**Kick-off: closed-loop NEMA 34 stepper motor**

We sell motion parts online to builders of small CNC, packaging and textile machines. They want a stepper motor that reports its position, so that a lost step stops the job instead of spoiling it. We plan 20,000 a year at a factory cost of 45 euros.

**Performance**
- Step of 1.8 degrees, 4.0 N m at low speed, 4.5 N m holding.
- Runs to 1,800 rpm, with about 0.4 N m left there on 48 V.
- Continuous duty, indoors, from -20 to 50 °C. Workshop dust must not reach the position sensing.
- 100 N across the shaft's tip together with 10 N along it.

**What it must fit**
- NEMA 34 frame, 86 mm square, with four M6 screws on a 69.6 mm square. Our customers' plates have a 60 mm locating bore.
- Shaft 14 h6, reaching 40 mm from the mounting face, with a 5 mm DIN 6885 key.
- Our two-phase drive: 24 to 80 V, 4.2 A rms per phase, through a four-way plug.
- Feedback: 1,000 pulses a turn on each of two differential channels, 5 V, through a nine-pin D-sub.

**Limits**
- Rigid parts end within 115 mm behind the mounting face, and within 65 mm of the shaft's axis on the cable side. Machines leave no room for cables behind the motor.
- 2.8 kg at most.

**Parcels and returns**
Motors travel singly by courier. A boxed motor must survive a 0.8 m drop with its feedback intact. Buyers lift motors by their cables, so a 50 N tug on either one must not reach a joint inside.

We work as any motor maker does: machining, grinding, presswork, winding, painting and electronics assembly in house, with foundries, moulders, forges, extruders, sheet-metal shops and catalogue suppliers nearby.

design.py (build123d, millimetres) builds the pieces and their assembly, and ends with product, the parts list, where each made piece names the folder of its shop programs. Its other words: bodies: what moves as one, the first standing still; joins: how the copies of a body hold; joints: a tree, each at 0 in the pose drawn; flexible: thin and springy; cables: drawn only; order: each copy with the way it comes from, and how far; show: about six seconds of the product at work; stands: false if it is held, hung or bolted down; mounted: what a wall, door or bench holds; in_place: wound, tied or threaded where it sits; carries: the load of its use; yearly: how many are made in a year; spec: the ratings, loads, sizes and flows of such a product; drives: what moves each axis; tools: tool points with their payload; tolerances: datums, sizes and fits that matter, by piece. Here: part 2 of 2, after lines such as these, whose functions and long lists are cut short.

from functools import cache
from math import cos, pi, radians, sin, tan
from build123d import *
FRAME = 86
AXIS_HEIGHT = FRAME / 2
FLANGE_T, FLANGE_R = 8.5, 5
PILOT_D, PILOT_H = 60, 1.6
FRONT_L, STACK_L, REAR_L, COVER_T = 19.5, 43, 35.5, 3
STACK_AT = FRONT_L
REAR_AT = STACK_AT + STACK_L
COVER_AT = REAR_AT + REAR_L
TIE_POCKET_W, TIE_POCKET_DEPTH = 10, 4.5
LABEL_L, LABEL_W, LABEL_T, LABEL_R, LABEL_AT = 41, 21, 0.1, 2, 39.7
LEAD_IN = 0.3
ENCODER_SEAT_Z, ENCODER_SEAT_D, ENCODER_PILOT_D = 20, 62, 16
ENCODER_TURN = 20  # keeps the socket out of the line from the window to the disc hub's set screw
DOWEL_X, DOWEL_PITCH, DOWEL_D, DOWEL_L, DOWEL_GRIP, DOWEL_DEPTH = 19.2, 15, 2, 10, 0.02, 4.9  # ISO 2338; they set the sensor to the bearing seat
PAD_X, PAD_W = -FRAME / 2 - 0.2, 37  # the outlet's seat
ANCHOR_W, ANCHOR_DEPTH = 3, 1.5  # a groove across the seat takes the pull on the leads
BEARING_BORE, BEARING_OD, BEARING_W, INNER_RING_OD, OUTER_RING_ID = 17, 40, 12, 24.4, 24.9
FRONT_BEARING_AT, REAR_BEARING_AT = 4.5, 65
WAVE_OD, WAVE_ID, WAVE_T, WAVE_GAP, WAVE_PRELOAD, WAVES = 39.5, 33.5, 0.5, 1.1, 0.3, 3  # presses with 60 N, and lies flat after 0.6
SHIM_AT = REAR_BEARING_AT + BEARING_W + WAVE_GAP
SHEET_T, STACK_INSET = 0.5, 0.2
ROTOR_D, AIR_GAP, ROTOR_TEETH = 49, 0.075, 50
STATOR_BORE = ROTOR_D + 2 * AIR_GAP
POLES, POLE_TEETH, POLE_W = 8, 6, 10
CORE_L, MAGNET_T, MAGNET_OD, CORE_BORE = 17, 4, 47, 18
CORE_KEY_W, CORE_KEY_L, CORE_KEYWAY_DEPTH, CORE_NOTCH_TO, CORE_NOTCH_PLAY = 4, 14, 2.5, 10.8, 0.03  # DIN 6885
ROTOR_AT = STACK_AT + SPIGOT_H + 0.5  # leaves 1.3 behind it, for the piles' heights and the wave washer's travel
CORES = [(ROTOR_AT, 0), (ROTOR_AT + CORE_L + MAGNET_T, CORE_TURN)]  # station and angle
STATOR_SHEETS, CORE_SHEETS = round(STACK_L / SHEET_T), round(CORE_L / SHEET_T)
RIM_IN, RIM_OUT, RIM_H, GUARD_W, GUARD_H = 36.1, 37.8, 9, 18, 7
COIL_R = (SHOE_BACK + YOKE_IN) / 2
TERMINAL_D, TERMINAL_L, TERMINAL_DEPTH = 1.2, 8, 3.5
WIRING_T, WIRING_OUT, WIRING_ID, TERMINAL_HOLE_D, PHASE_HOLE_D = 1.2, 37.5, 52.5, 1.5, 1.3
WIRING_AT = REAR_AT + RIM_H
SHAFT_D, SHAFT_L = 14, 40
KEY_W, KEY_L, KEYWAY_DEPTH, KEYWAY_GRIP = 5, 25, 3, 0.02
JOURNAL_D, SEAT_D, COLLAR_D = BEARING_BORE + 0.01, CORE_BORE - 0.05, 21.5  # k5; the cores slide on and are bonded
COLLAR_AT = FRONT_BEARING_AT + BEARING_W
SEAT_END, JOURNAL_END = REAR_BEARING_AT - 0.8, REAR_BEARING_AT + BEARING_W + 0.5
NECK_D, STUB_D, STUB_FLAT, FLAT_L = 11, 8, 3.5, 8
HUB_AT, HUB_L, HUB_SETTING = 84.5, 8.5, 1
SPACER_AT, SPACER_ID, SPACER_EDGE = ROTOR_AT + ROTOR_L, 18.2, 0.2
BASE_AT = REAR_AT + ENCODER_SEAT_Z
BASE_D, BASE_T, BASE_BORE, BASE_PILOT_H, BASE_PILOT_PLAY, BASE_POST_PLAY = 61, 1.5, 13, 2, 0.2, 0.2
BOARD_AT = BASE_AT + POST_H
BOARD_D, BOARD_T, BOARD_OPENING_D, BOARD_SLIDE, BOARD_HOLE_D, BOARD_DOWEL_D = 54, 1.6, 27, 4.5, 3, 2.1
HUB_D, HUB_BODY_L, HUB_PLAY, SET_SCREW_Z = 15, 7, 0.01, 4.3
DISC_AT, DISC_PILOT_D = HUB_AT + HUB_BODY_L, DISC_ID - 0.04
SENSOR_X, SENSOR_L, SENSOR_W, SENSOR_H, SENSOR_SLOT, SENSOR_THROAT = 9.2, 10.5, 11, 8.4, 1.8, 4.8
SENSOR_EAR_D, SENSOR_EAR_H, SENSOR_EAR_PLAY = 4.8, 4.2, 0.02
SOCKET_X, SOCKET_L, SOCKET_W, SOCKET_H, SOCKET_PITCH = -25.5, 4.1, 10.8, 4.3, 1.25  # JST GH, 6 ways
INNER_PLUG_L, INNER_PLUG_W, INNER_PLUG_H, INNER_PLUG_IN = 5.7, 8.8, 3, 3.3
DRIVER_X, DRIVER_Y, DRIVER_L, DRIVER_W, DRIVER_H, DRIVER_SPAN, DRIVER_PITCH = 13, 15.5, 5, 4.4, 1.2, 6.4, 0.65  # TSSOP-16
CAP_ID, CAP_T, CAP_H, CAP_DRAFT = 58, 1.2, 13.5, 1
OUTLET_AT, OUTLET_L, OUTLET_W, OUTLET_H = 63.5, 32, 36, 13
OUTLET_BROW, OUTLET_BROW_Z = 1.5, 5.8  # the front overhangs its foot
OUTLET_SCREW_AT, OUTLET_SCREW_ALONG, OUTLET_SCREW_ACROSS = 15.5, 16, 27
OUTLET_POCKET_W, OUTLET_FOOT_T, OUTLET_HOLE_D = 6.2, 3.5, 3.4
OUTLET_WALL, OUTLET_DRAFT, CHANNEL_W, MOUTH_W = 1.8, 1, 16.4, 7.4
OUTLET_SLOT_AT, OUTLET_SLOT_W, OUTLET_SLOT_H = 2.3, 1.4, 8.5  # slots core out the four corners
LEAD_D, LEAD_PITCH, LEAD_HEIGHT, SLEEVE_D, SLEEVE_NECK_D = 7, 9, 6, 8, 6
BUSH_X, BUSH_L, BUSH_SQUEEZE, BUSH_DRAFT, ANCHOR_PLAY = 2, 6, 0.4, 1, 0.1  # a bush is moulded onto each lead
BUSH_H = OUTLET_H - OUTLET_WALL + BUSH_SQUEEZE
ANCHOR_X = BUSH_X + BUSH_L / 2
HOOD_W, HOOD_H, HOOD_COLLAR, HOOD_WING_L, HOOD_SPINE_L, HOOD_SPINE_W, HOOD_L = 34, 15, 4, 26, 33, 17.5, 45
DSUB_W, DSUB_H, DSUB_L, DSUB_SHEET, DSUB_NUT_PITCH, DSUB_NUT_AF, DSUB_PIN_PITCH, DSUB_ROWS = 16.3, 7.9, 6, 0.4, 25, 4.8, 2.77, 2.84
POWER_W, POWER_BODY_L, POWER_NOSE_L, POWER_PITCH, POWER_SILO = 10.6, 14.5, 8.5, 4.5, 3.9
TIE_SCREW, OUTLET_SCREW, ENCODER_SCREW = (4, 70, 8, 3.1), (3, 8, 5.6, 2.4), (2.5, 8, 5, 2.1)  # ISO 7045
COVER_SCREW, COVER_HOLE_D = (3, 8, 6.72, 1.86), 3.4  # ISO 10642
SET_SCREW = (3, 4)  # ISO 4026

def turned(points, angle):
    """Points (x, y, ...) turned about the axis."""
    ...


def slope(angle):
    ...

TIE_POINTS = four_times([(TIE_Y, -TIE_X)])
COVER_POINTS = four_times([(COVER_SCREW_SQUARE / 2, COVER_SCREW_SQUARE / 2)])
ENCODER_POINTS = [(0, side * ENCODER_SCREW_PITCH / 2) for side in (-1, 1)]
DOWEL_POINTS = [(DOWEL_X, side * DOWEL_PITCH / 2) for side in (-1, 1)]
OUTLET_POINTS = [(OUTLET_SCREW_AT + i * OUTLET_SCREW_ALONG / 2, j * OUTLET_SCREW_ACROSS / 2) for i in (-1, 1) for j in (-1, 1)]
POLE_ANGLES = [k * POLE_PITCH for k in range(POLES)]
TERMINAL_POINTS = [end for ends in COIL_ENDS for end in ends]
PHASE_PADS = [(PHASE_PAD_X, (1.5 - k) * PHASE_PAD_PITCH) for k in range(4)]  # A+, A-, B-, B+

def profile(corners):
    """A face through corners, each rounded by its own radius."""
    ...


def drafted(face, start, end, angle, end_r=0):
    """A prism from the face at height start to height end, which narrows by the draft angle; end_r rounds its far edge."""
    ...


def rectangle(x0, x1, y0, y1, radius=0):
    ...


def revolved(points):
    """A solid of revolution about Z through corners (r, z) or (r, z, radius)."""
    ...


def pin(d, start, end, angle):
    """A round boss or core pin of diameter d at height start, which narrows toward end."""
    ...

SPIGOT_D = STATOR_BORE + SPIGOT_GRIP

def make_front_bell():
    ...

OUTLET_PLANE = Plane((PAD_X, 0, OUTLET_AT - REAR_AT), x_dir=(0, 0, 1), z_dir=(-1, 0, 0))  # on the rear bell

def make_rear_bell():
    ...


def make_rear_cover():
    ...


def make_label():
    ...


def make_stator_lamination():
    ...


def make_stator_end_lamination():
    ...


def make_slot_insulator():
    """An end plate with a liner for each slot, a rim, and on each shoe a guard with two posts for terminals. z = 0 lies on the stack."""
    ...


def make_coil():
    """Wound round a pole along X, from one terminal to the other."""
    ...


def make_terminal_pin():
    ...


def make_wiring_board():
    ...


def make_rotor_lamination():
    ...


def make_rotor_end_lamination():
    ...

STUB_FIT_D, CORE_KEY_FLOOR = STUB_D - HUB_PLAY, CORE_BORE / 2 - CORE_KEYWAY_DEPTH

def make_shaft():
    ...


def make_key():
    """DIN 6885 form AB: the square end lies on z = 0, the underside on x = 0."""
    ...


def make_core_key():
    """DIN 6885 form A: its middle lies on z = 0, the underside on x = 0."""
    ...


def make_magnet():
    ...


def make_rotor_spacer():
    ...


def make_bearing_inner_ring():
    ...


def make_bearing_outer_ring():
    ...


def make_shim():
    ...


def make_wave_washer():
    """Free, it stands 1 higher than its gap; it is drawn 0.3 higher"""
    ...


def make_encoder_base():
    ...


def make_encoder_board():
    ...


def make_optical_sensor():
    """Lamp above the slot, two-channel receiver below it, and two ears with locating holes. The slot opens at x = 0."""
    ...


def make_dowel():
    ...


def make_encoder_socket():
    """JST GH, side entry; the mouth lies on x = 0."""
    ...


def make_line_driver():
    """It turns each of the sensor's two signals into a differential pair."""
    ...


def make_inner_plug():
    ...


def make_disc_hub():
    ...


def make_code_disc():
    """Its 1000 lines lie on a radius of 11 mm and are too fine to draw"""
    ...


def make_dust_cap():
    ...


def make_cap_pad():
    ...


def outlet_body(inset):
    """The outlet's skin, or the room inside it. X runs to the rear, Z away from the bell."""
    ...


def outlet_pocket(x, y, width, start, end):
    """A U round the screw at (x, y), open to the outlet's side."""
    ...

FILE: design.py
def outlet_room():
    """Wire channel, the bushes' seat, a mouth for each lead, the step under the brow, and bays that core out the sides"""
    roof, bay = OUTLET_H - OUTLET_WALL, (OUTLET_SCREW_ALONG - OUTLET_POCKET_W) / 2 - OUTLET_WALL
    r, seat = MOUTH_W / 2, LEAD_PITCH + 0.15
    mouth = profile([(-r - 0.15, 0, 0), (r + 0.15, 0, 0), (r, LEAD_HEIGHT + r, r - 0.1), (-r, LEAD_HEIGHT + r, r - 0.1)])
    with BuildPart(mode=Mode.PRIVATE) as room:
        add(drafted(rectangle(BUSH_X + 1, OUTLET_L + 1, -CHANNEL_W / 2, CHANNEL_W / 2), 0, OUTLET_H, OUTLET_DRAFT))
        add(drafted(rectangle(OUTLET_SCREW_AT - bay, OUTLET_SCREW_AT + bay, -OUTLET_W, OUTLET_W), 0, OUTLET_H, OUTLET_DRAFT))
        for x in (OUTLET_SLOT_AT, 2 * OUTLET_SCREW_AT - OUTLET_SLOT_AT):
            add(drafted(rectangle(x - OUTLET_SLOT_W / 2, x + OUTLET_SLOT_W / 2, -OUTLET_W, OUTLET_W), 0, OUTLET_SLOT_H, OUTLET_DRAFT))
        add(outlet_body(OUTLET_WALL), mode=Mode.INTERSECT)
        add(drafted(rectangle(BUSH_X - 0.1, BUSH_X + BUSH_L + 0.1, -seat, seat), 0, roof, 0.5))
        for side in (-1, 1):
            extrude(Pos(Y=side * LEAD_PITCH / 2) * (Plane.YZ * mouth), amount=BUSH_X + 1, both=True)
        add(drafted(rectangle(-OUTLET_BROW - 3, 0, -OUTLET_W / 2 - 3, OUTLET_W / 2 + 3), 0, OUTLET_BROW_Z, 3))
    return room.part


def make_cable_outlet():
    with BuildPart() as outlet:
        add(outlet_body(0))
        add(outlet_room(), mode=Mode.SUBTRACT)
        for x, y in OUTLET_POINTS:
            add(outlet_pocket(x, y, OUTLET_POCKET_W + 0.35, OUTLET_H + 1, OUTLET_FOOT_T), mode=Mode.SUBTRACT)
        with Locations(*OUTLET_POINTS):
            add(pin(OUTLET_HOLE_D + 0.1, 0, OUTLET_FOOT_T, OUTLET_DRAFT), mode=Mode.SUBTRACT)
    return outlet.part


def make_cable_bush():
    """Moulded onto a lead's jacket, with which it fuses. Its rib stands in the bell's groove; the outlet presses it down. The lead runs along X"""
    block = rectangle(-BUSH_L / 2, BUSH_L / 2, -LEAD_PITCH / 2, LEAD_PITCH / 2, 0.5)
    rib = rectangle(ANCHOR_PLAY - ANCHOR_W / 2, ANCHOR_W / 2 - ANCHOR_PLAY, LEAD_IN - LEAD_PITCH / 2, LEAD_PITCH / 2 - LEAD_IN, 0.5)
    with BuildPart() as bush:
        add(drafted(block, LEAD_HEIGHT, BUSH_H, BUSH_DRAFT))
        add(drafted(block, LEAD_HEIGHT, 0, BUSH_DRAFT))
        add(drafted(rib, 0, ANCHOR_PLAY - ANCHOR_DEPTH, BUSH_DRAFT, LEAD_IN))
        with Locations((0, 0, LEAD_HEIGHT)):
            Cylinder(LEAD_D / 2, 2 * BUSH_L, rotation=(0, 90, 0), mode=Mode.SUBTRACT)
    return bush.part


def make_dsub_hood():
    """The moulded hood; it mates toward +X from x = 0."""
    def taper(*sections):
        """sections: distance behind the face, width, height and corner radius."""
        with BuildPart(mode=Mode.PRIVATE) as solid:
            loft([Plane.YZ.offset(-x) * rectangle(-w / 2, w / 2, -h / 2, h / 2, r) for x, w, h, r in sections])
        return solid.part

    with BuildPart() as hood:
        add(taper((0, HOOD_W, HOOD_H, 4), (HOOD_COLLAR, HOOD_W, HOOD_H, 4)))
        # The wings are round behind the jack nuts and square off toward the tail
        add(taper((HOOD_COLLAR, HOOD_W - 2, 10, 4.8), (HOOD_WING_L, HOOD_W - 4, 8.5, 1.2)))
        add(taper((HOOD_COLLAR, HOOD_SPINE_W, HOOD_H, 1), (HOOD_SPINE_L, HOOD_SPINE_W - 2, HOOD_H - 1, 1)))
        # Strain relief, slotted on both sides of a web
        add(taper((HOOD_SPINE_L, 14.5, 12.5, 4.5), (HOOD_L, 11.5, 10.5, 4.5)))
        with BuildPart(mode=Mode.SUBTRACT):
            with Locations((-HOOD_SPINE_L - 5, 0, 0)), GridLocations(3.3, 10, 3, 2):
                Box(1.5, 8, HOOD_H)
            Cylinder(LEAD_D / 2 + 0.6, 2 * HOOD_L, rotation=(0, 90, 0), mode=Mode.SUBTRACT)
        with BuildSketch(Plane.YZ.offset(-HOOD_L)):
            Circle(LEAD_D / 2)
        extrude(amount=HOOD_L - HOOD_SPINE_L, mode=Mode.SUBTRACT)
    return hood.part


def dsub_face(inset):
    w, h, lean = DSUB_W / 2 + 0.4 - inset, DSUB_H / 2 - inset, DSUB_H * slope(10)
    return Plane.YZ * profile([(-w, -h, 2.5 - inset), (w, -h, 2.5 - inset), (w - lean, h, 2.5 - inset), (lean - w, h, 2.5 - inset)])


def make_dsub_shell():
    with BuildPart() as shell:
        extrude(dsub_face(0), amount=DSUB_L)
        extrude(dsub_face(DSUB_SHEET), amount=DSUB_L, mode=Mode.SUBTRACT)
    return shell.part


def make_dsub_insert():
    with BuildPart() as insert:
        extrude(dsub_face(DSUB_SHEET), amount=DSUB_L + 0.3)
        with BuildSketch(Plane.YZ.offset(1)):
            for count, row in ((5, -1), (4, 1)):
                with Locations((0, row * DSUB_ROWS / 2)), GridLocations(DSUB_PIN_PITCH, 0, count, 1):
                    Circle(0.6)
        extrude(amount=DSUB_L, mode=Mode.SUBTRACT)
    return insert.part


def make_dsub_nut():
    """Jack nut, 4-40 UNC."""
    with BuildPart() as nut:
        with BuildSketch(Plane.YZ):
            RegularPolygon(DSUB_NUT_AF / 2, 6, major_radius=False)
            Circle(1.4, mode=Mode.SUBTRACT)
        extrude(amount=DSUB_L - 0.5)
    return nut.part


def make_power_plug():
    """Four keyed contact towers and a thumb latch; it mates toward +X, and the wires enter at x = 0."""
    half = POWER_W / 2
    with BuildPart() as plug:
        Box(POWER_BODY_L, POWER_W, POWER_W, align=(Align.MIN, Align.CENTER, Align.CENTER))
        fillet(plug.edges().filter_by(Axis.X), 0.8)
        with BuildSketch(Plane.YZ.offset(POWER_BODY_L)) as towers:
            with GridLocations(POWER_PITCH, POWER_PITCH, 2, 2):
                Rectangle(POWER_SILO, POWER_SILO)
            chamfer(towers.vertices().group_by(Axis.Y)[0], 0.9)
        extrude(amount=POWER_NOSE_L)
        for start, depth, size in ((0, 5, 3.4), (POWER_BODY_L, POWER_NOSE_L, 2.2)):
            with BuildSketch(Plane.YZ.offset(start)):
                with GridLocations(POWER_PITCH, POWER_PITCH, 2, 2):
                    Rectangle(size, size)
            extrude(amount=depth, mode=Mode.SUBTRACT)
        with BuildSketch(Plane.XZ):  # latch on the underside
            Polygon((9, -half), (9, -half - 1.5), (3, -half - 2), (3, -half - 3), (20, -half - 2.3), (20, -half - 1.5), (18, -half - 0.4), (18, -half - 1.4),
                    (11, -half - 1.5), (11, -half), align=None)
        extrude(amount=1.8, both=True)
    return plug.part


# ---------------------------------------------------------------- screws

def make_pan_screw(d, length, head_d, head_h):
    with BuildPart() as screw:
        with BuildSketch(Plane.XZ):
            with BuildLine():
                Polyline((head_d / 2, 0.45 * head_h), (head_d / 2, 0), (d / 2, 0), (d / 2, 0.12 * d - length), (0.38 * d, -length), (0, -length), (0, head_h), (0.29 * head_d, head_h))
                TangentArc((0.29 * head_d, head_h), (head_d / 2, 0.45 * head_h), tangent=(1, -0.3))
            make_face()
        revolve(axis=Axis.Z)
        with BuildPart(mode=Mode.SUBTRACT):  # cross recess
            with PolarLocations(0, 2, angular_range=180):
                Box(head_d, 0.22 * d, 2 * head_h)
            add(revolved([(0, 0.2 * head_h), (0.15 * d, 0.2 * head_h), (0.55 * d, head_h), (0, head_h)]), mode=Mode.INTERSECT)
    return screw.part


def make_cover_screw():
    d, length, head_d, head_h = COVER_SCREW
    with BuildPart() as screw:
        add(revolved([(0, 0), (head_d / 2, 0), (d / 2, -head_h), (d / 2, LEAD_IN - length), (d / 2 - LEAD_IN, -length), (0, -length)]))
        with BuildSketch():
            RegularPolygon(1, 6, major_radius=False)
        extrude(amount=-1.3, mode=Mode.SUBTRACT)
    return screw.part


def make_set_screw():
    d, length = SET_SCREW
    with BuildPart() as screw:
        add(revolved([(0, 0), (d / 2, 0), (d / 2, 0.35 - length), (d / 2 - 0.35, -length), (0, -length)]))
        with BuildSketch():
            RegularPolygon(0.75, 6, major_radius=False)
        extrude(amount=-1.5, mode=Mode.SUBTRACT)
    return screw.part


# ---------------------------------------------------------------- places

MOTOR = Location((0, 0, AXIS_HEIGHT), (-90, 0, 0))
FLIP = Rot(Y=180)


def at(station, x=0, y=0):
    return MOTOR * Pos(x, y, station)


def encoder_at(station, x=0, y=0):
    return MOTOR * Rot(Z=ENCODER_TURN) * Pos(x, y, station)


OUTLET = at(REAR_AT) * OUTLET_PLANE.location
DSUB = Location((69.8, 9, HOOD_H / 2), (0, 0, 52))
POWER = Pos(22.8, -24, 17) * Rot(Z=72) * Rot(X=-30)
BOARD_TOP = BOARD_AT + BOARD_T

if __name__ == "__main__":
    stator_sheet, rotor_sheet, insulator, coil = make_stator_lamination(), make_rotor_lamination(), make_slot_insulator(), make_coil()
    rotor_end, core_key, terminal, dowel, bush = make_rotor_end_lamination(), make_core_key(), make_terminal_pin(), make_dowel(), make_cable_bush()
    inner_ring, outer_ring, jack_nut, cover_screw = make_bearing_inner_ring(), make_bearing_outer_ring(), make_dsub_nut(), make_cover_screw()
    tie_screw, outlet_screw, encoder_screw = make_pan_screw(*TIE_SCREW), make_pan_screw(*OUTLET_SCREW), make_pan_screw(*ENCODER_SCREW)
    assembly = Compound(children=[
        at(0) * make_front_bell(),  # Front bell-1
        at(REAR_AT) * make_rear_bell(),  # Rear bell-1
        at(COVER_AT) * make_rear_cover(),  # Rear cover-1
        *[at(STACK_AT + k * SHEET_T) * stator_sheet for k in range(STATOR_SHEETS - 1)],  # Stator lamination
        at(REAR_AT - SHEET_T) * make_stator_end_lamination(),  # Stator end lamination-1
        at(STACK_AT) * FLIP * insulator,  # Slot insulator-1
        at(REAR_AT) * insulator,  # Slot insulator-2
        *[at(REAR_AT + GUARD_H - TERMINAL_DEPTH, x, y) * terminal for x, y in TERMINAL_POINTS],  # Terminal pin
        *[at(STACK_AT + STACK_L / 2) * Rot(Z=a) * Pos(X=COIL_R) * coil for a in POLE_ANGLES],  # Coil
        at(WIRING_AT) * make_wiring_board(),  # Wiring board-1
        at(0) * make_shaft(),  # Shaft-1
        at(-SHAFT_L, SHAFT_D / 2 - KEYWAY_DEPTH) * make_key(),  # Key-1
        *[at(station + CORE_L / 2) * Rot(Z=angle) * Pos(X=CORE_KEY_FLOOR) * core_key for station, angle in CORES],  # Core key
        *[at(station + k * SHEET_T) * Rot(Z=angle) * rotor_sheet for station, angle in CORES for k in range(CORE_SHEETS - 1)],  # Rotor lamination
        *[at(station + CORE_L - SHEET_T) * Rot(Z=angle) * rotor_end for station, angle in CORES],  # Rotor end lamination
        at(ROTOR_AT + CORE_L) * make_magnet(),  # Rotor magnet-1
        at(SPACER_AT) * make_rotor_spacer(),  # Rotor spacer-1
        *[at(station) * inner_ring for station in (FRONT_BEARING_AT, REAR_BEARING_AT)],  # Bearing inner ring
        *[at(station) * outer_ring for station in (FRONT_BEARING_AT, REAR_BEARING_AT)],  # Bearing outer ring
        at(REAR_BEARING_AT + BEARING_W + WAVE_GAP / 2) * make_wave_washer(),  # Wave washer-1
        at(SHIM_AT) * make_shim(),  # Shim-1
        *[at(TIE_POCKET_DEPTH, x, y) * FLIP * tie_screw for x, y in TIE_POINTS],  # Tie screw, thread lock
        encoder_at(BASE_AT) * make_encoder_base(),  # Encoder base-1
        at(HUB_AT) * make_disc_hub(),  # Disc hub-1
        at(DISC_AT) * make_code_disc(),  # Code disc-1
        at(HUB_AT + SET_SCREW_Z, -STUB_FLAT - SET_SCREW[1]) * Rot(Y=-90) * make_set_screw(),  # Set screw, nylon patch-1
        encoder_at(BOARD_AT) * make_encoder_board(),  # Encoder board-1
        encoder_at(BOARD_TOP, SENSOR_X) * make_optical_sensor(),  # Optical sensor-1
        *[encoder_at(BOARD_TOP + SENSOR_EAR_H - DOWEL_L, x, y) * dowel for x, y in DOWEL_POINTS],  # Sensor dowel
        encoder_at(BOARD_TOP, SOCKET_X) * make_encoder_socket(),  # Encoder socket-1
        encoder_at(BOARD_TOP, DRIVER_X, DRIVER_Y) * make_line_driver(),  # Line driver-1
        encoder_at(BOARD_TOP + SOCKET_H / 2, SOCKET_X + INNER_PLUG_IN) * make_inner_plug(),  # Inner plug-1
        *[encoder_at(BOARD_TOP, x, y) * encoder_screw for x, y in ENCODER_POINTS],  # Encoder screw, nylon patch
        encoder_at(BASE_AT + BASE_T) * make_dust_cap(),  # Dust cap-1
        at(BASE_AT + BASE_T + CAP_H) * make_cap_pad(),  # Cap pad-1
        *[at(COVER_AT + COVER_T, x, y) * cover_screw for x, y in COVER_POINTS],  # Cover screw, nylon patch
        OUTLET * make_cable_outlet(),  # Cable outlet-1
        *[OUTLET * Pos(ANCHOR_X, side * LEAD_PITCH / 2) * bush for side in (-1, 1)],  # Cable bush
        *[OUTLET * Pos(x, y, OUTLET_FOOT_T) * outlet_screw for x, y in OUTLET_POINTS],  # Outlet screw, nylon patch
        Pos(0, LABEL_AT, FRAME - STACK_INSET) * make_label(),  # Label-1
        DSUB * make_dsub_hood(),  # Encoder plug hood-1
        DSUB * make_dsub_shell(),  # Encoder plug shell-1
        DSUB * make_dsub_insert(),  # Encoder plug insert-1
        *[DSUB * Pos(Y=side * DSUB_NUT_PITCH / 2) * jack_nut for side in (-1, 1)],  # Encoder plug nut
        POWER * make_power_plug(),  # Power plug-1
    ])


# ---------------------------------------------------------------- product

def copies(name, last, first=1):
    return [f"{name}-{k}" for k in range(first, last + 1)]


def point(place, *local):
    return [round(v, 2) for v in (place * Pos(*local)).position]


def way(place, *local):
    return [round(v, 3) for v in (place * Pos(*local)).position - place.position]


def put(names, source, travel):
    return {"put": [names] if isinstance(names, str) else names, "from": source, "travel": travel}


def cable(d, finish, *through):
    """through: pairs of a point and the cable's direction there."""
    return {"d": d, "finish": finish, "through": [["housing", list(p), list(v)] for p, v in through]}


def lead(side, *through):
    """A jacketed lead from behind the bush, out of the outlet and on."""
    y = side * LEAD_PITCH / 2
    return cable(LEAD_D, "black rubber", (point(OUTLET, JACKET_END, y, LEAD_HEIGHT), FRONT), (point(OUTLET, -1, y, LEAD_HEIGHT), FRONT), *through)


def phase_core(k, colour):
    """From the power lead's jacket through the window, down onto its pad of the wiring board."""
    x, y = PHASE_PADS[k]
    top = WIRING_AT + WIRING_T
    start = point(OUTLET, JACKET_END, LEAD_PITCH / 2 + (0.9 if k < 2 else -0.9), LEAD_HEIGHT + (-0.9 if k in (0, 2) else 0.9))
    return cable(PHASE_CORE_D, colour, (start, REAR), (point(MOTOR, x - CORE_BEND, y, top + CORE_BEND), RIGHT), (point(MOTOR, x, y, top), FRONT))


def encoder_core(k, colour):
    """From the encoder lead's jacket along the channel, through the window, and in a slack S into the inner plug."""
    y, across = (k - 2.5) * SOCKET_PITCH, (k // 2 - 1) * 1.1 - LEAD_PITCH / 2
    station, height = BOARD_TOP + SOCKET_H / 2, LEAD_HEIGHT + (0.55 if k % 2 else -0.55)
    lane, plug = 0.9 * y - LEAD_PITCH / 2 + 0.5, encoder_at(station, SOCKET_X + INNER_PLUG_IN - INNER_PLUG_L, y)
    return cable(ENCODER_CORE_D, colour, (point(OUTLET, JACKET_END, across, height), REAR), (point(OUTLET, station - OUTLET_AT - CORE_BEND, lane, height), REAR),
                 (point(MOTOR, PAD_X, lane, station), RIGHT), (point(MOTOR, PAD_X + 3, lane, station), RIGHT), (point(plug, 0, 0, 0), way(plug, 1, 0, 0)))


FRONT, REAR, LEFT, RIGHT, UP, DOWN = [0, -1, 0], [0, 1, 0], [-1, 0, 0], [1, 0, 0], [0, 0, 1], [0, 0, -1]
JACKET_END, CORE_BEND, PHASE_CORE_D, ENCODER_CORE_D = BUSH_X + BUSH_L + 0.5, 5.4, 1.7, 0.9
SLEEVE_START, SLEEVE_NECK = ([-1, -62.5, 11], [0.66, 0.75, 0]), ([13, -44, 12.5], [0.55, 0.82, 0.15])
STACK = [*copies("Stator lamination", STATOR_SHEETS - 1), "Stator end lamination-1"]
FRONT_CORE, REAR_CORE = ([*copies("Rotor lamination", n * (CORE_SHEETS - 1), (n - 1) * (CORE_SHEETS - 1) + 1), f"Rotor end lamination-{n}"] for n in (1, 2))
COILS, TERMINALS, DOWELS = copies("Coil", POLES), copies("Terminal pin", 2 * POLES), copies("Sensor dowel", 2)
KEYWAY_P9 = [KEYWAY_GRIP - 0.042, KEYWAY_GRIP - 0.012]  # on the width as drawn
PAINT = "#303033 paint"
DSUB_LEAD = "shielded encoder lead, 6 x 28 AWG, with a moulded 9-pin D-sub plug"
DSUB_PARTS = ["Encoder plug hood-1", "Encoder plug shell-1", "Encoder plug insert-1", *copies("Encoder plug nut", 2)]

product = {
    "name": "Closed-loop NEMA 34 stepper motor",
    "yearly": 20000,
    "pieces": {
        "Front bell": {"folder": "front_bell", "material": "aluminium A380", "finish": PAINT},
        "Rear bell": {"folder": "rear_bell", "material": "aluminium A380", "finish": PAINT},
        "Rear cover": {"folder": "rear_cover", "material": "aluminium A380", "finish": PAINT},
        "Stator lamination": {"folder": "stator_lamination", "material": "electrical steel M400-50A", "finish": "#222222 paint"},
        "Stator end lamination": {"folder": "stator_end_lamination", "material": "electrical steel M400-50A", "finish": "#222222 paint"},
        "Slot insulator": {"folder": "slot_insulator", "material": "PA6-GF30", "finish": "white plastic"},
        "Terminal pin": {"bought": "barbed terminal pin 1.2 x 8, tinned brass, 8 A", "material": "brass C260", "finish": "tin", "grams": 0.08},
        "Coil": {"bought": "enamelled copper wire 0.95 mm, class B, wound to a coil of 31 turns, 0.1 ohm, 4.2 A", "material": "copper", "finish": "copper", "grams": 26},
        "Wiring board": {"folder": "wiring_board", "material": "FR4", "finish": "green plastic"},
        "Shaft": {"folder": "shaft", "material": "stainless steel 303", "finish": "stainless steel"},
        "Key": {"bought": "parallel key DIN 6885 AB 5 x 5 x 25", "material": "steel C45", "finish": "steel", "grams": 4.8},
        "Rotor lamination": {"folder": "rotor_lamination", "material": "electrical steel M400-50A", "finish": "steel"},
        "Rotor end lamination": {"folder": "rotor_end_lamination", "material": "electrical steel M400-50A", "finish": "steel"},
        "Core key": {"bought": "parallel key DIN 6885 A 4 x 4 x 14", "material": "steel C45", "finish": "steel", "grams": 1.6},
        "Rotor magnet": {"bought": "ring magnet NdFeB N42SH 47 x 18.2 x 4, oriented along its axis, supplied unmagnetised", "material": "neodymium", "finish": "nickel", "grams": 44},
        "Rotor spacer": {"folder": "rotor_spacer", "material": "aluminium 6061-T6", "finish": "aluminium"},
        "Bearing inner ring": {"bought": "BEARING 6203", "grams": 20},
        "Bearing outer ring": {"bought": "BEARING 6203", "grams": 45},
        "Wave washer": {"bought": "wave spring washer for a 6203 bearing, 39.5 x 33.5 x 0.5, free height 2.1", "material": "spring steel", "finish": "blackened steel", "grams": 1.4, "flexible": True},
        "Shim": {"bought": "shim ring for a 6203 bearing, 39 x 33.5 x 1", "material": "steel DC01", "finish": "steel", "grams": 2.5},
        "Tie screw, thread lock": {"bought": "long pan head screw DIN 7985 M4 x 70, class 8.8", "material": "bolt steel 23MnB4", "finish": "zinc steel", "grams": 6.5,
                      "threads": [{"male": True, "d": 4, "pitch": 0.7, "from": [0, 0, -45], "to": [0, 0, -TIE_SCREW[1]]}]},
        "Encoder base": {"folder": "encoder_base", "material": "PC", "finish": "black plastic"},
        "Disc hub": {"folder": "disc_hub", "material": "aluminium 6061-T6", "finish": "aluminium"},
        "Code disc": {"bought": "encoder code disc, 1000 lines, polyester film 26 x 11 x 0.18, to 100 C", "material": "PET", "finish": "clear", "grams": 0.1},
        "Set screw, nylon patch": {"bought": "ISO4026 M3x4"},
        "Encoder board": {"folder": "encoder_board", "material": "FR4", "finish": "green plastic"},
        "Optical sensor": {"bought": "transmissive optical encoder sensor, 2 channels, 1000 lines on radius 11, two locating holes, 5 V 20 mA, to 100 C", "material": "PC", "finish": "black plastic", "grams": 1.7},
        "Sensor dowel": {"bought": "ISO2338 2x10"},
        "Encoder socket": {"bought": "socket JST SM06B-GHS-TB, 6 ways, 1 A", "material": "PA6", "finish": "white plastic", "grams": 0.3},
        "Line driver": {"bought": "quad differential line driver, RS-422, 5 V, TSSOP-16, to 125 C", "material": "PBT-GF30", "finish": "black plastic", "grams": 0.06},
        "Inner plug": {"bought": "plug JST GHR-06V, 6 ways, 1 A", "material": "PBT-GF30", "finish": "white plastic", "grams": 0.2},
        "Encoder screw, nylon patch": {"bought": "ISO7045 M2.5x8", "finish": "zinc steel"},
        "Dust cap": {"folder": "dust_cap", "material": "PC", "finish": "black plastic"},
        "Cap pad": {"folder": "cap_pad", "material": "foam", "finish": "black foam"},
        "Cover screw, nylon patch": {"bought": "ISO10642 M3x8", "finish": "blackened steel"},
        "Cable outlet": {"folder": "cable_outlet", "material": "PA6-GF30", "finish": "#262626 plastic"},
        "Cable bush": {"folder": "cable_bush", "material": "TPU", "finish": "black rubber"},
        "Outlet screw, nylon patch": {"bought": "ISO7045 M3x8", "finish": "blackened steel"},
        "Label": {"folder": "label", "material": "PET", "finish": "white plastic"},
        "Encoder plug hood": {"bought": DSUB_LEAD, "material": "PVC", "finish": "#262626 plastic", "grams": 17},
        "Encoder plug shell": {"bought": DSUB_LEAD, "material": "steel DC01", "finish": "nickel", "grams": 0.8},
        "Encoder plug insert": {"bought": DSUB_LEAD, "material": "PBT-GF30", "finish": "black plastic", "grams": 1.2},
        "Encoder plug nut": {"bought": DSUB_LEAD, "material": "brass C360", "finish": "nickel", "grams": 0.6},
        "Power plug": {"bought": "crimp plug, 4 ways, 4.5 pitch, 300 V 10 A, on a lead of 4 x 18 AWG, 105 C", "material": "PA6", "finish": "#e6e4dc plastic", "grams": 3},
    },
    "bodies": {
        "housing": ["Front bell-1"],
        "rotor": ["Shaft-1", "Key-1", *copies("Core key", 2), *FRONT_CORE, "Rotor magnet-1", *REAR_CORE, "Rotor spacer-1", *copies("Bearing inner ring", 2), "Disc hub-1", "Code disc-1", "Set screw, nylon patch-1"],
    },
    "joins": [
        # Each lamination's pegs are also pressed into the next one; these 151 joins are not listed
        *[[sheet, "Shaft-1", "glue"] for sheet in FRONT_CORE + REAR_CORE],  # retaining compound for 175 C; the keys carry the torque
        *[[key, "Shaft-1", "press"] for key in copies("Core key", 2)],
        ["Rotor magnet-1", FRONT_CORE[-1], "glue"],
        ["Rotor magnet-1", REAR_CORE[0], "glue"],
        *[[ring_, "Shaft-1", "press"] for ring_ in copies("Bearing inner ring", 2)],
        ["Key-1", "Shaft-1", "press"],  # tapped in between the keyway's two flanks, P9
        *[[name, side, "tie"] for name in COILS for side in copies("Slot insulator", 2)],
        *[[name, "Slot insulator-2", "press"] for name in TERMINALS],
        *[[name, other, "solder"] for k, name in enumerate(TERMINALS) for other in (COILS[k // 2], "Wiring board-1")],
        *[[name, "Rear bell-1", "press"] for name in DOWELS],
        ["Code disc-1", "Disc hub-1", "glue"],  # its track is centred on the hub's bore to 0.01 before the glue sets
        ["Optical sensor-1", "Encoder board-1", "solder"],
        ["Encoder socket-1", "Encoder board-1", "solder"],
        ["Line driver-1", "Encoder board-1", "solder"],
        ["Inner plug-1", "Encoder socket-1", "press"],  # held by its contacts and a latch that is not drawn
        ["Dust cap-1", "Encoder base-1", "snap"],
        ["Cap pad-1", "Dust cap-1", "glue"],
        ["Label-1", STACK[STATOR_SHEETS // 2], "glue"],  # it sticks to every lamination that it covers
    ],
    "joints": [{"name": "shaft", "type": "hinge", "on": "housing", "moves": "rotor", "at": [0, 0, AXIS_HEIGHT], "axis": REAR}],
    # The rated 4.2 A is a root mean square: 4.2 A in both phases holds 4.5 N m, and sine waves of 5.9 A peak, with the same loss, turn 4.0 N m at low speed.
    "drives": [{"joint": "shaft", "by": [STACK[STATOR_SHEETS // 4], FRONT_CORE[CORE_SHEETS // 2]], "rated": 4.0, "peak": 4.5, "speed": 10800, "brake": False}],
    "tools": [{"on": "Shaft-1", "at": [0, -SHAFT_L, AXIS_HEIGHT], "payload_kg": 10.2}],  # 100 N at the tip
    # Supply rails, both from the drive in the machine's cabinet, whose emergency stop cuts them:
    #   phases A and B, 24 to 80 V chopped to 4.2 A rms, 5.9 A peak: power plug (10 A), 4 x 18 AWG, wiring board, terminal pins, four coils in series each
    #   5 V, 0.1 A: D-sub pins 8 and 9, 28 AWG, inner plug, encoder board, optical sensor and line driver
    # Encoder: sensor, line driver, inner plug, D-sub pins 1 and 2 (A+, A-) and 4 and 5 (B+, B-). There is no brake or fan.
    "cables": [
        lead(-1, ([-60, 37, 44], [-0.6, -0.75, -0.3]), ([-80, 9, 22], [-0.2, -0.83, -0.5]), ([-78, -32, 5], [0.35, -0.92, -0.15]), ([-45, -61, 3.6], [1, -0.05, 0]),
             ([12, -43.5, 3.6], [0.9, 0.44, 0]), (point(DSUB, -HOOD_L, 0, 0), way(DSUB, 1, -0.2, 0.05))),
        lead(1, ([-56, 27, 37], [-0.35, -0.92, -0.12]), ([-69.5, -22, 28], [-0.15, -0.97, -0.18]), ([-72.5, -61, 20], [0.15, -0.97, -0.2]), ([-43, -82, 13], [1, 0.02, -0.1]), SLEEVE_START),
        # The power lead ends in a shrink sleeve, which narrows where its jacket stops
        cable(SLEEVE_D, "black rubber", SLEEVE_START, SLEEVE_NECK),
        cable(SLEEVE_NECK_D, "black rubber", SLEEVE_NECK, (point(POWER, 0, 0, 0), way(POWER, 1, 0, 0))),
        *[phase_core(k, f"{colour} plastic") for k, colour in enumerate(("red", "yellow", "green", "black"))],
        *[encoder_core(k, f"{colour} plastic") for k, colour in enumerate(("red", "blue", "green", "yellow", "white", "brown"))],
    ],
    # Each pile of laminations comes locked from its die and is handled as one, not sheet by sheet
    # Each lead comes with its bush moulded on, and the encoder lead with both plugs; its inner plug goes in through the window.
    # The power lead is soldered to the wiring board and led out through the window, bush and all, before the stator is seated; its plug is crimped on last.
    "order": [
        {"group": "stator", "steps": [
            {"put": [STACK[0]]},
            *[put(sheet, REAR, 5) for sheet in STACK[1:]],
            put("Slot insulator-1", FRONT, 30),
            put("Slot insulator-2", REAR, 30),
            put(TERMINALS, REAR, 8),
            *[{"put": [name], "in_place": "wound"} for name in COILS],
            put("Wiring board-1", REAR, 10),
        ]},
        {"group": "rotor", "steps": [
            {"put": ["Shaft-1"]},
            put("Core key-1", RIGHT, 10),
            *[put(name, REAR, 80) for name in (*FRONT_CORE, "Rotor magnet-1")],
            put("Core key-2", DOWN, 25),
            *[put(name, REAR, 80) for name in (*REAR_CORE, "Rotor spacer-1")],
            # The rim is ground on the shaft's centres and washed now, while the magnet is still dead
            put(["Bearing inner ring-1", "Bearing outer ring-1"], FRONT, 65),
            put(["Bearing inner ring-2", "Bearing outer ring-2"], REAR, 35),
        ]},
        {"group": "disc", "steps": [{"put": ["Disc hub-1"]}, put("Code disc-1", REAR, 5)]},
        {"group": "board", "steps": [{"put": ["Encoder board-1"]}, put(["Optical sensor-1", "Encoder socket-1", "Line driver-1"], REAR, 10)]},
        {"put": ["Rear bell-1"]},
        put("Shim-1", FRONT, 25),
        put("Wave washer-1", FRONT, 25),
        put("@stator", FRONT, 20),
        put("@rotor", FRONT, 90),  # between centres, so that its teeth don't touch the bore
        put("Front bell-1", FRONT, 70),
        put(copies("Tie screw, thread lock", 4), FRONT, 75),
        # The closed motor is magnetised now, by one pulse along its axis; the rotor is not drawn out after that
        put("Encoder base-1", REAR, 25),
        put("@disc", REAR, 20),
        {"put": ["@board"], "path": [way(encoder_at(0), BOARD_SLIDE, 0, 0), [0, 20, 0]]},
        put(DOWELS, REAR, 20),
        put(copies("Encoder screw, nylon patch", 2), REAR, 25),
        put("Set screw, nylon patch-1", LEFT, 45),  # through the window, while a gauge holds the disc mid-slot
        {"put": ["Inner plug-1"], "path": [way(encoder_at(0), -4, 0, 0), [0, 15, 0]]},
        put("Dust cap-1", REAR, 20),
        put("Cap pad-1", REAR, 5),
        put("Rear cover-1", REAR, 10),
        put(copies("Cover screw, nylon patch", 4), REAR, 12),
        *[put(name, LEFT, 15) for name in copies("Cable bush", 2)],
        put("Cable outlet-1", LEFT, 20),
        put(copies("Outlet screw, nylon patch", 4), LEFT, 20),
        put("Key-1", RIGHT, 10),
        put("Label-1", UP, 10),
        put("Power plug-1", RIGHT, 30),
        put(DSUB_PARTS, RIGHT, 20),
    ],
    "show": [
        {"move": {"shaft": 90}, "seconds": 0.8},
        {"move": {"shaft": 180}, "seconds": 0.8},
        {"move": {"shaft": 1080}, "seconds": 2.4, "steady": True},
        {"move": {"shaft": 0}, "seconds": 2},
    ],

    # The air gap hangs on the spigots, the bearing seats and the rotor's rim. At the worst, and at 85 C, the rotor runs 0.063 off centre in its 0.075:
    #   spigot to seat 0.01, ring in its seat 0.014 and 0.012 more when hot, bearing 0.015, journal 0.005, rim 0.005, bending 0.002.
    # A spigot has play only in a bore that widens the gap by more than that.
    # The code track runs true to 0.03 and the sensor stands within 0.1 of it. The flange's pilot and the shaft's end are the customer's fits
    "tolerances": {
        "Front bell": {"general": "ISO 2768-mK", "datums": [[FRAME / 2 - 2, 0, FRONT_L], [BEARING_OD / 2, 0, FRONT_L - 6], [*TIE_POINTS[0], FLANGE_T]], "features": [
            {"at": [BEARING_OD / 2, 0, FRONT_L - 6], "size": "H6", "ra": 0.8},
            {"at": [SPIGOT_D / 2, 0, FRONT_L + 0.5], "size": "js6", "position": 0.02},
            {"at": [PILOT_D / 2, 0, -PILOT_H / 2], "size": "h7", "position": 0.08}]},
        "Rear bell": {"general": "ISO 2768-mK", "datums": [[FRAME / 2 - 2, 0, 0], [BEARING_OD / 2, 0, 6], [*TIE_POINTS[0], 6]], "features": [
            {"at": [BEARING_OD / 2, 0, 6], "size": "H6", "ra": 0.8},
            {"at": [SPIGOT_D / 2, 0, -0.5], "size": "js6", "position": 0.02},
            *[{"at": [x, y, ENCODER_SEAT_Z + 1], "size": "H7", "position": 0.08} for x, y in turned(DOWEL_POINTS, ENCODER_TURN)]]},
        **{name: {"features": [{"at": [0, 0, SHEET_T / 2], "d": STATOR_BORE, "size": "H6"}]} for name in ("Stator lamination", "Stator end lamination")},
        # The rim's position is to the shaft's centres, on which it is ground
        **{name: {"features": [{"at": [0, 0, SHEET_T / 2], "d": ROTOR_D, "size": "h6", "position": 0.01}]} for name in ("Rotor lamination", "Rotor end lamination")},
        "Shaft": {"general": "ISO 2768-mK", "datums": [[COLLAR_D / 2 - 1, 0, COLLAR_AT], [0, JOURNAL_D / 2, COLLAR_AT - 6]], "features": [
            {"at": [0, SHAFT_D / 2, -SHAFT_L / 4], "size": "h6", "position": 0.03, "ra": 0.8},
            {"at": [0, JOURNAL_D / 2, COLLAR_AT - 6], "size": "h5", "ra": 0.4},
            {"at": [0, -SEAT_D / 2, ROTOR_AT + CORE_L], "size": "h7", "position": 0.03},
            {"at": [0, JOURNAL_D / 2, JOURNAL_END - 6], "size": "h5", "position": 0.01, "ra": 0.4},
            {"at": [0, STUB_FIT_D / 2, HUB_AT + HUB_L / 2], "size": "js5", "position": 0.01, "ra": 0.4},
            # The three keyways are P9; those of the cores lie a quarter turn apart within 0.3 degrees
            {"at": [SHAFT_D / 2 - 2, 0, KEY_L - SHAFT_L], "size": KEYWAY_P9},
            *[{"at": [*turned([(CORE_KEY_FLOOR + 1, 0)], angle)[0], station + (CORE_L + CORE_KEY_L) / 2], "size": KEYWAY_P9, "position": 0.05} for station, angle in CORES]]},
        "Disc hub": {"general": "ISO 2768-mK", "datums": [[HUB_D / 2 - 1, 0, HUB_BODY_L], [STUB_D / 2, 0, HUB_L / 2]], "features": [
            {"at": [STUB_D / 2, 0, HUB_L / 2], "size": "H6", "ra": 0.8},
            {"at": [DISC_PILOT_D / 2, 0, HUB_BODY_L + 0.5], "size": "h7", "position": 0.02}]},
    },
    "stands": False,  # at work it is bolted to a machine by its flange
    "mounted": ["Front bell-1"],
    "carries": [{"on": ["Shaft-1"], "newtons": 100}],
    "spec": {
        "grams": 2460,
        "volts": 48,
        "watts": 80,  # mean draw, estimated
        "celsius": [-20, 50],
        # Round the boards. The housing stands up to 35 K over the room: it sheds 20 W at a standstill by itself, and at full load and speed,
        # with the iron's loss, about 38 W, half of it through the flange into the machine's frame
        "ambient": 85,
        "rpm": 1800,
        "mates": [["Front bell-1", "NEMA 34"]],
        # 100 N across the tip together with 10 N along the shaft, and the holding torque
        "loads": [{"on": "Shaft-1", "newtons": 101, "way": [0, 0.1, -1], "at": [0, -SHAFT_L, AXIS_HEIGHT]}, {"joint": "shaft", "newton_metres": 4.5}],
    },
}
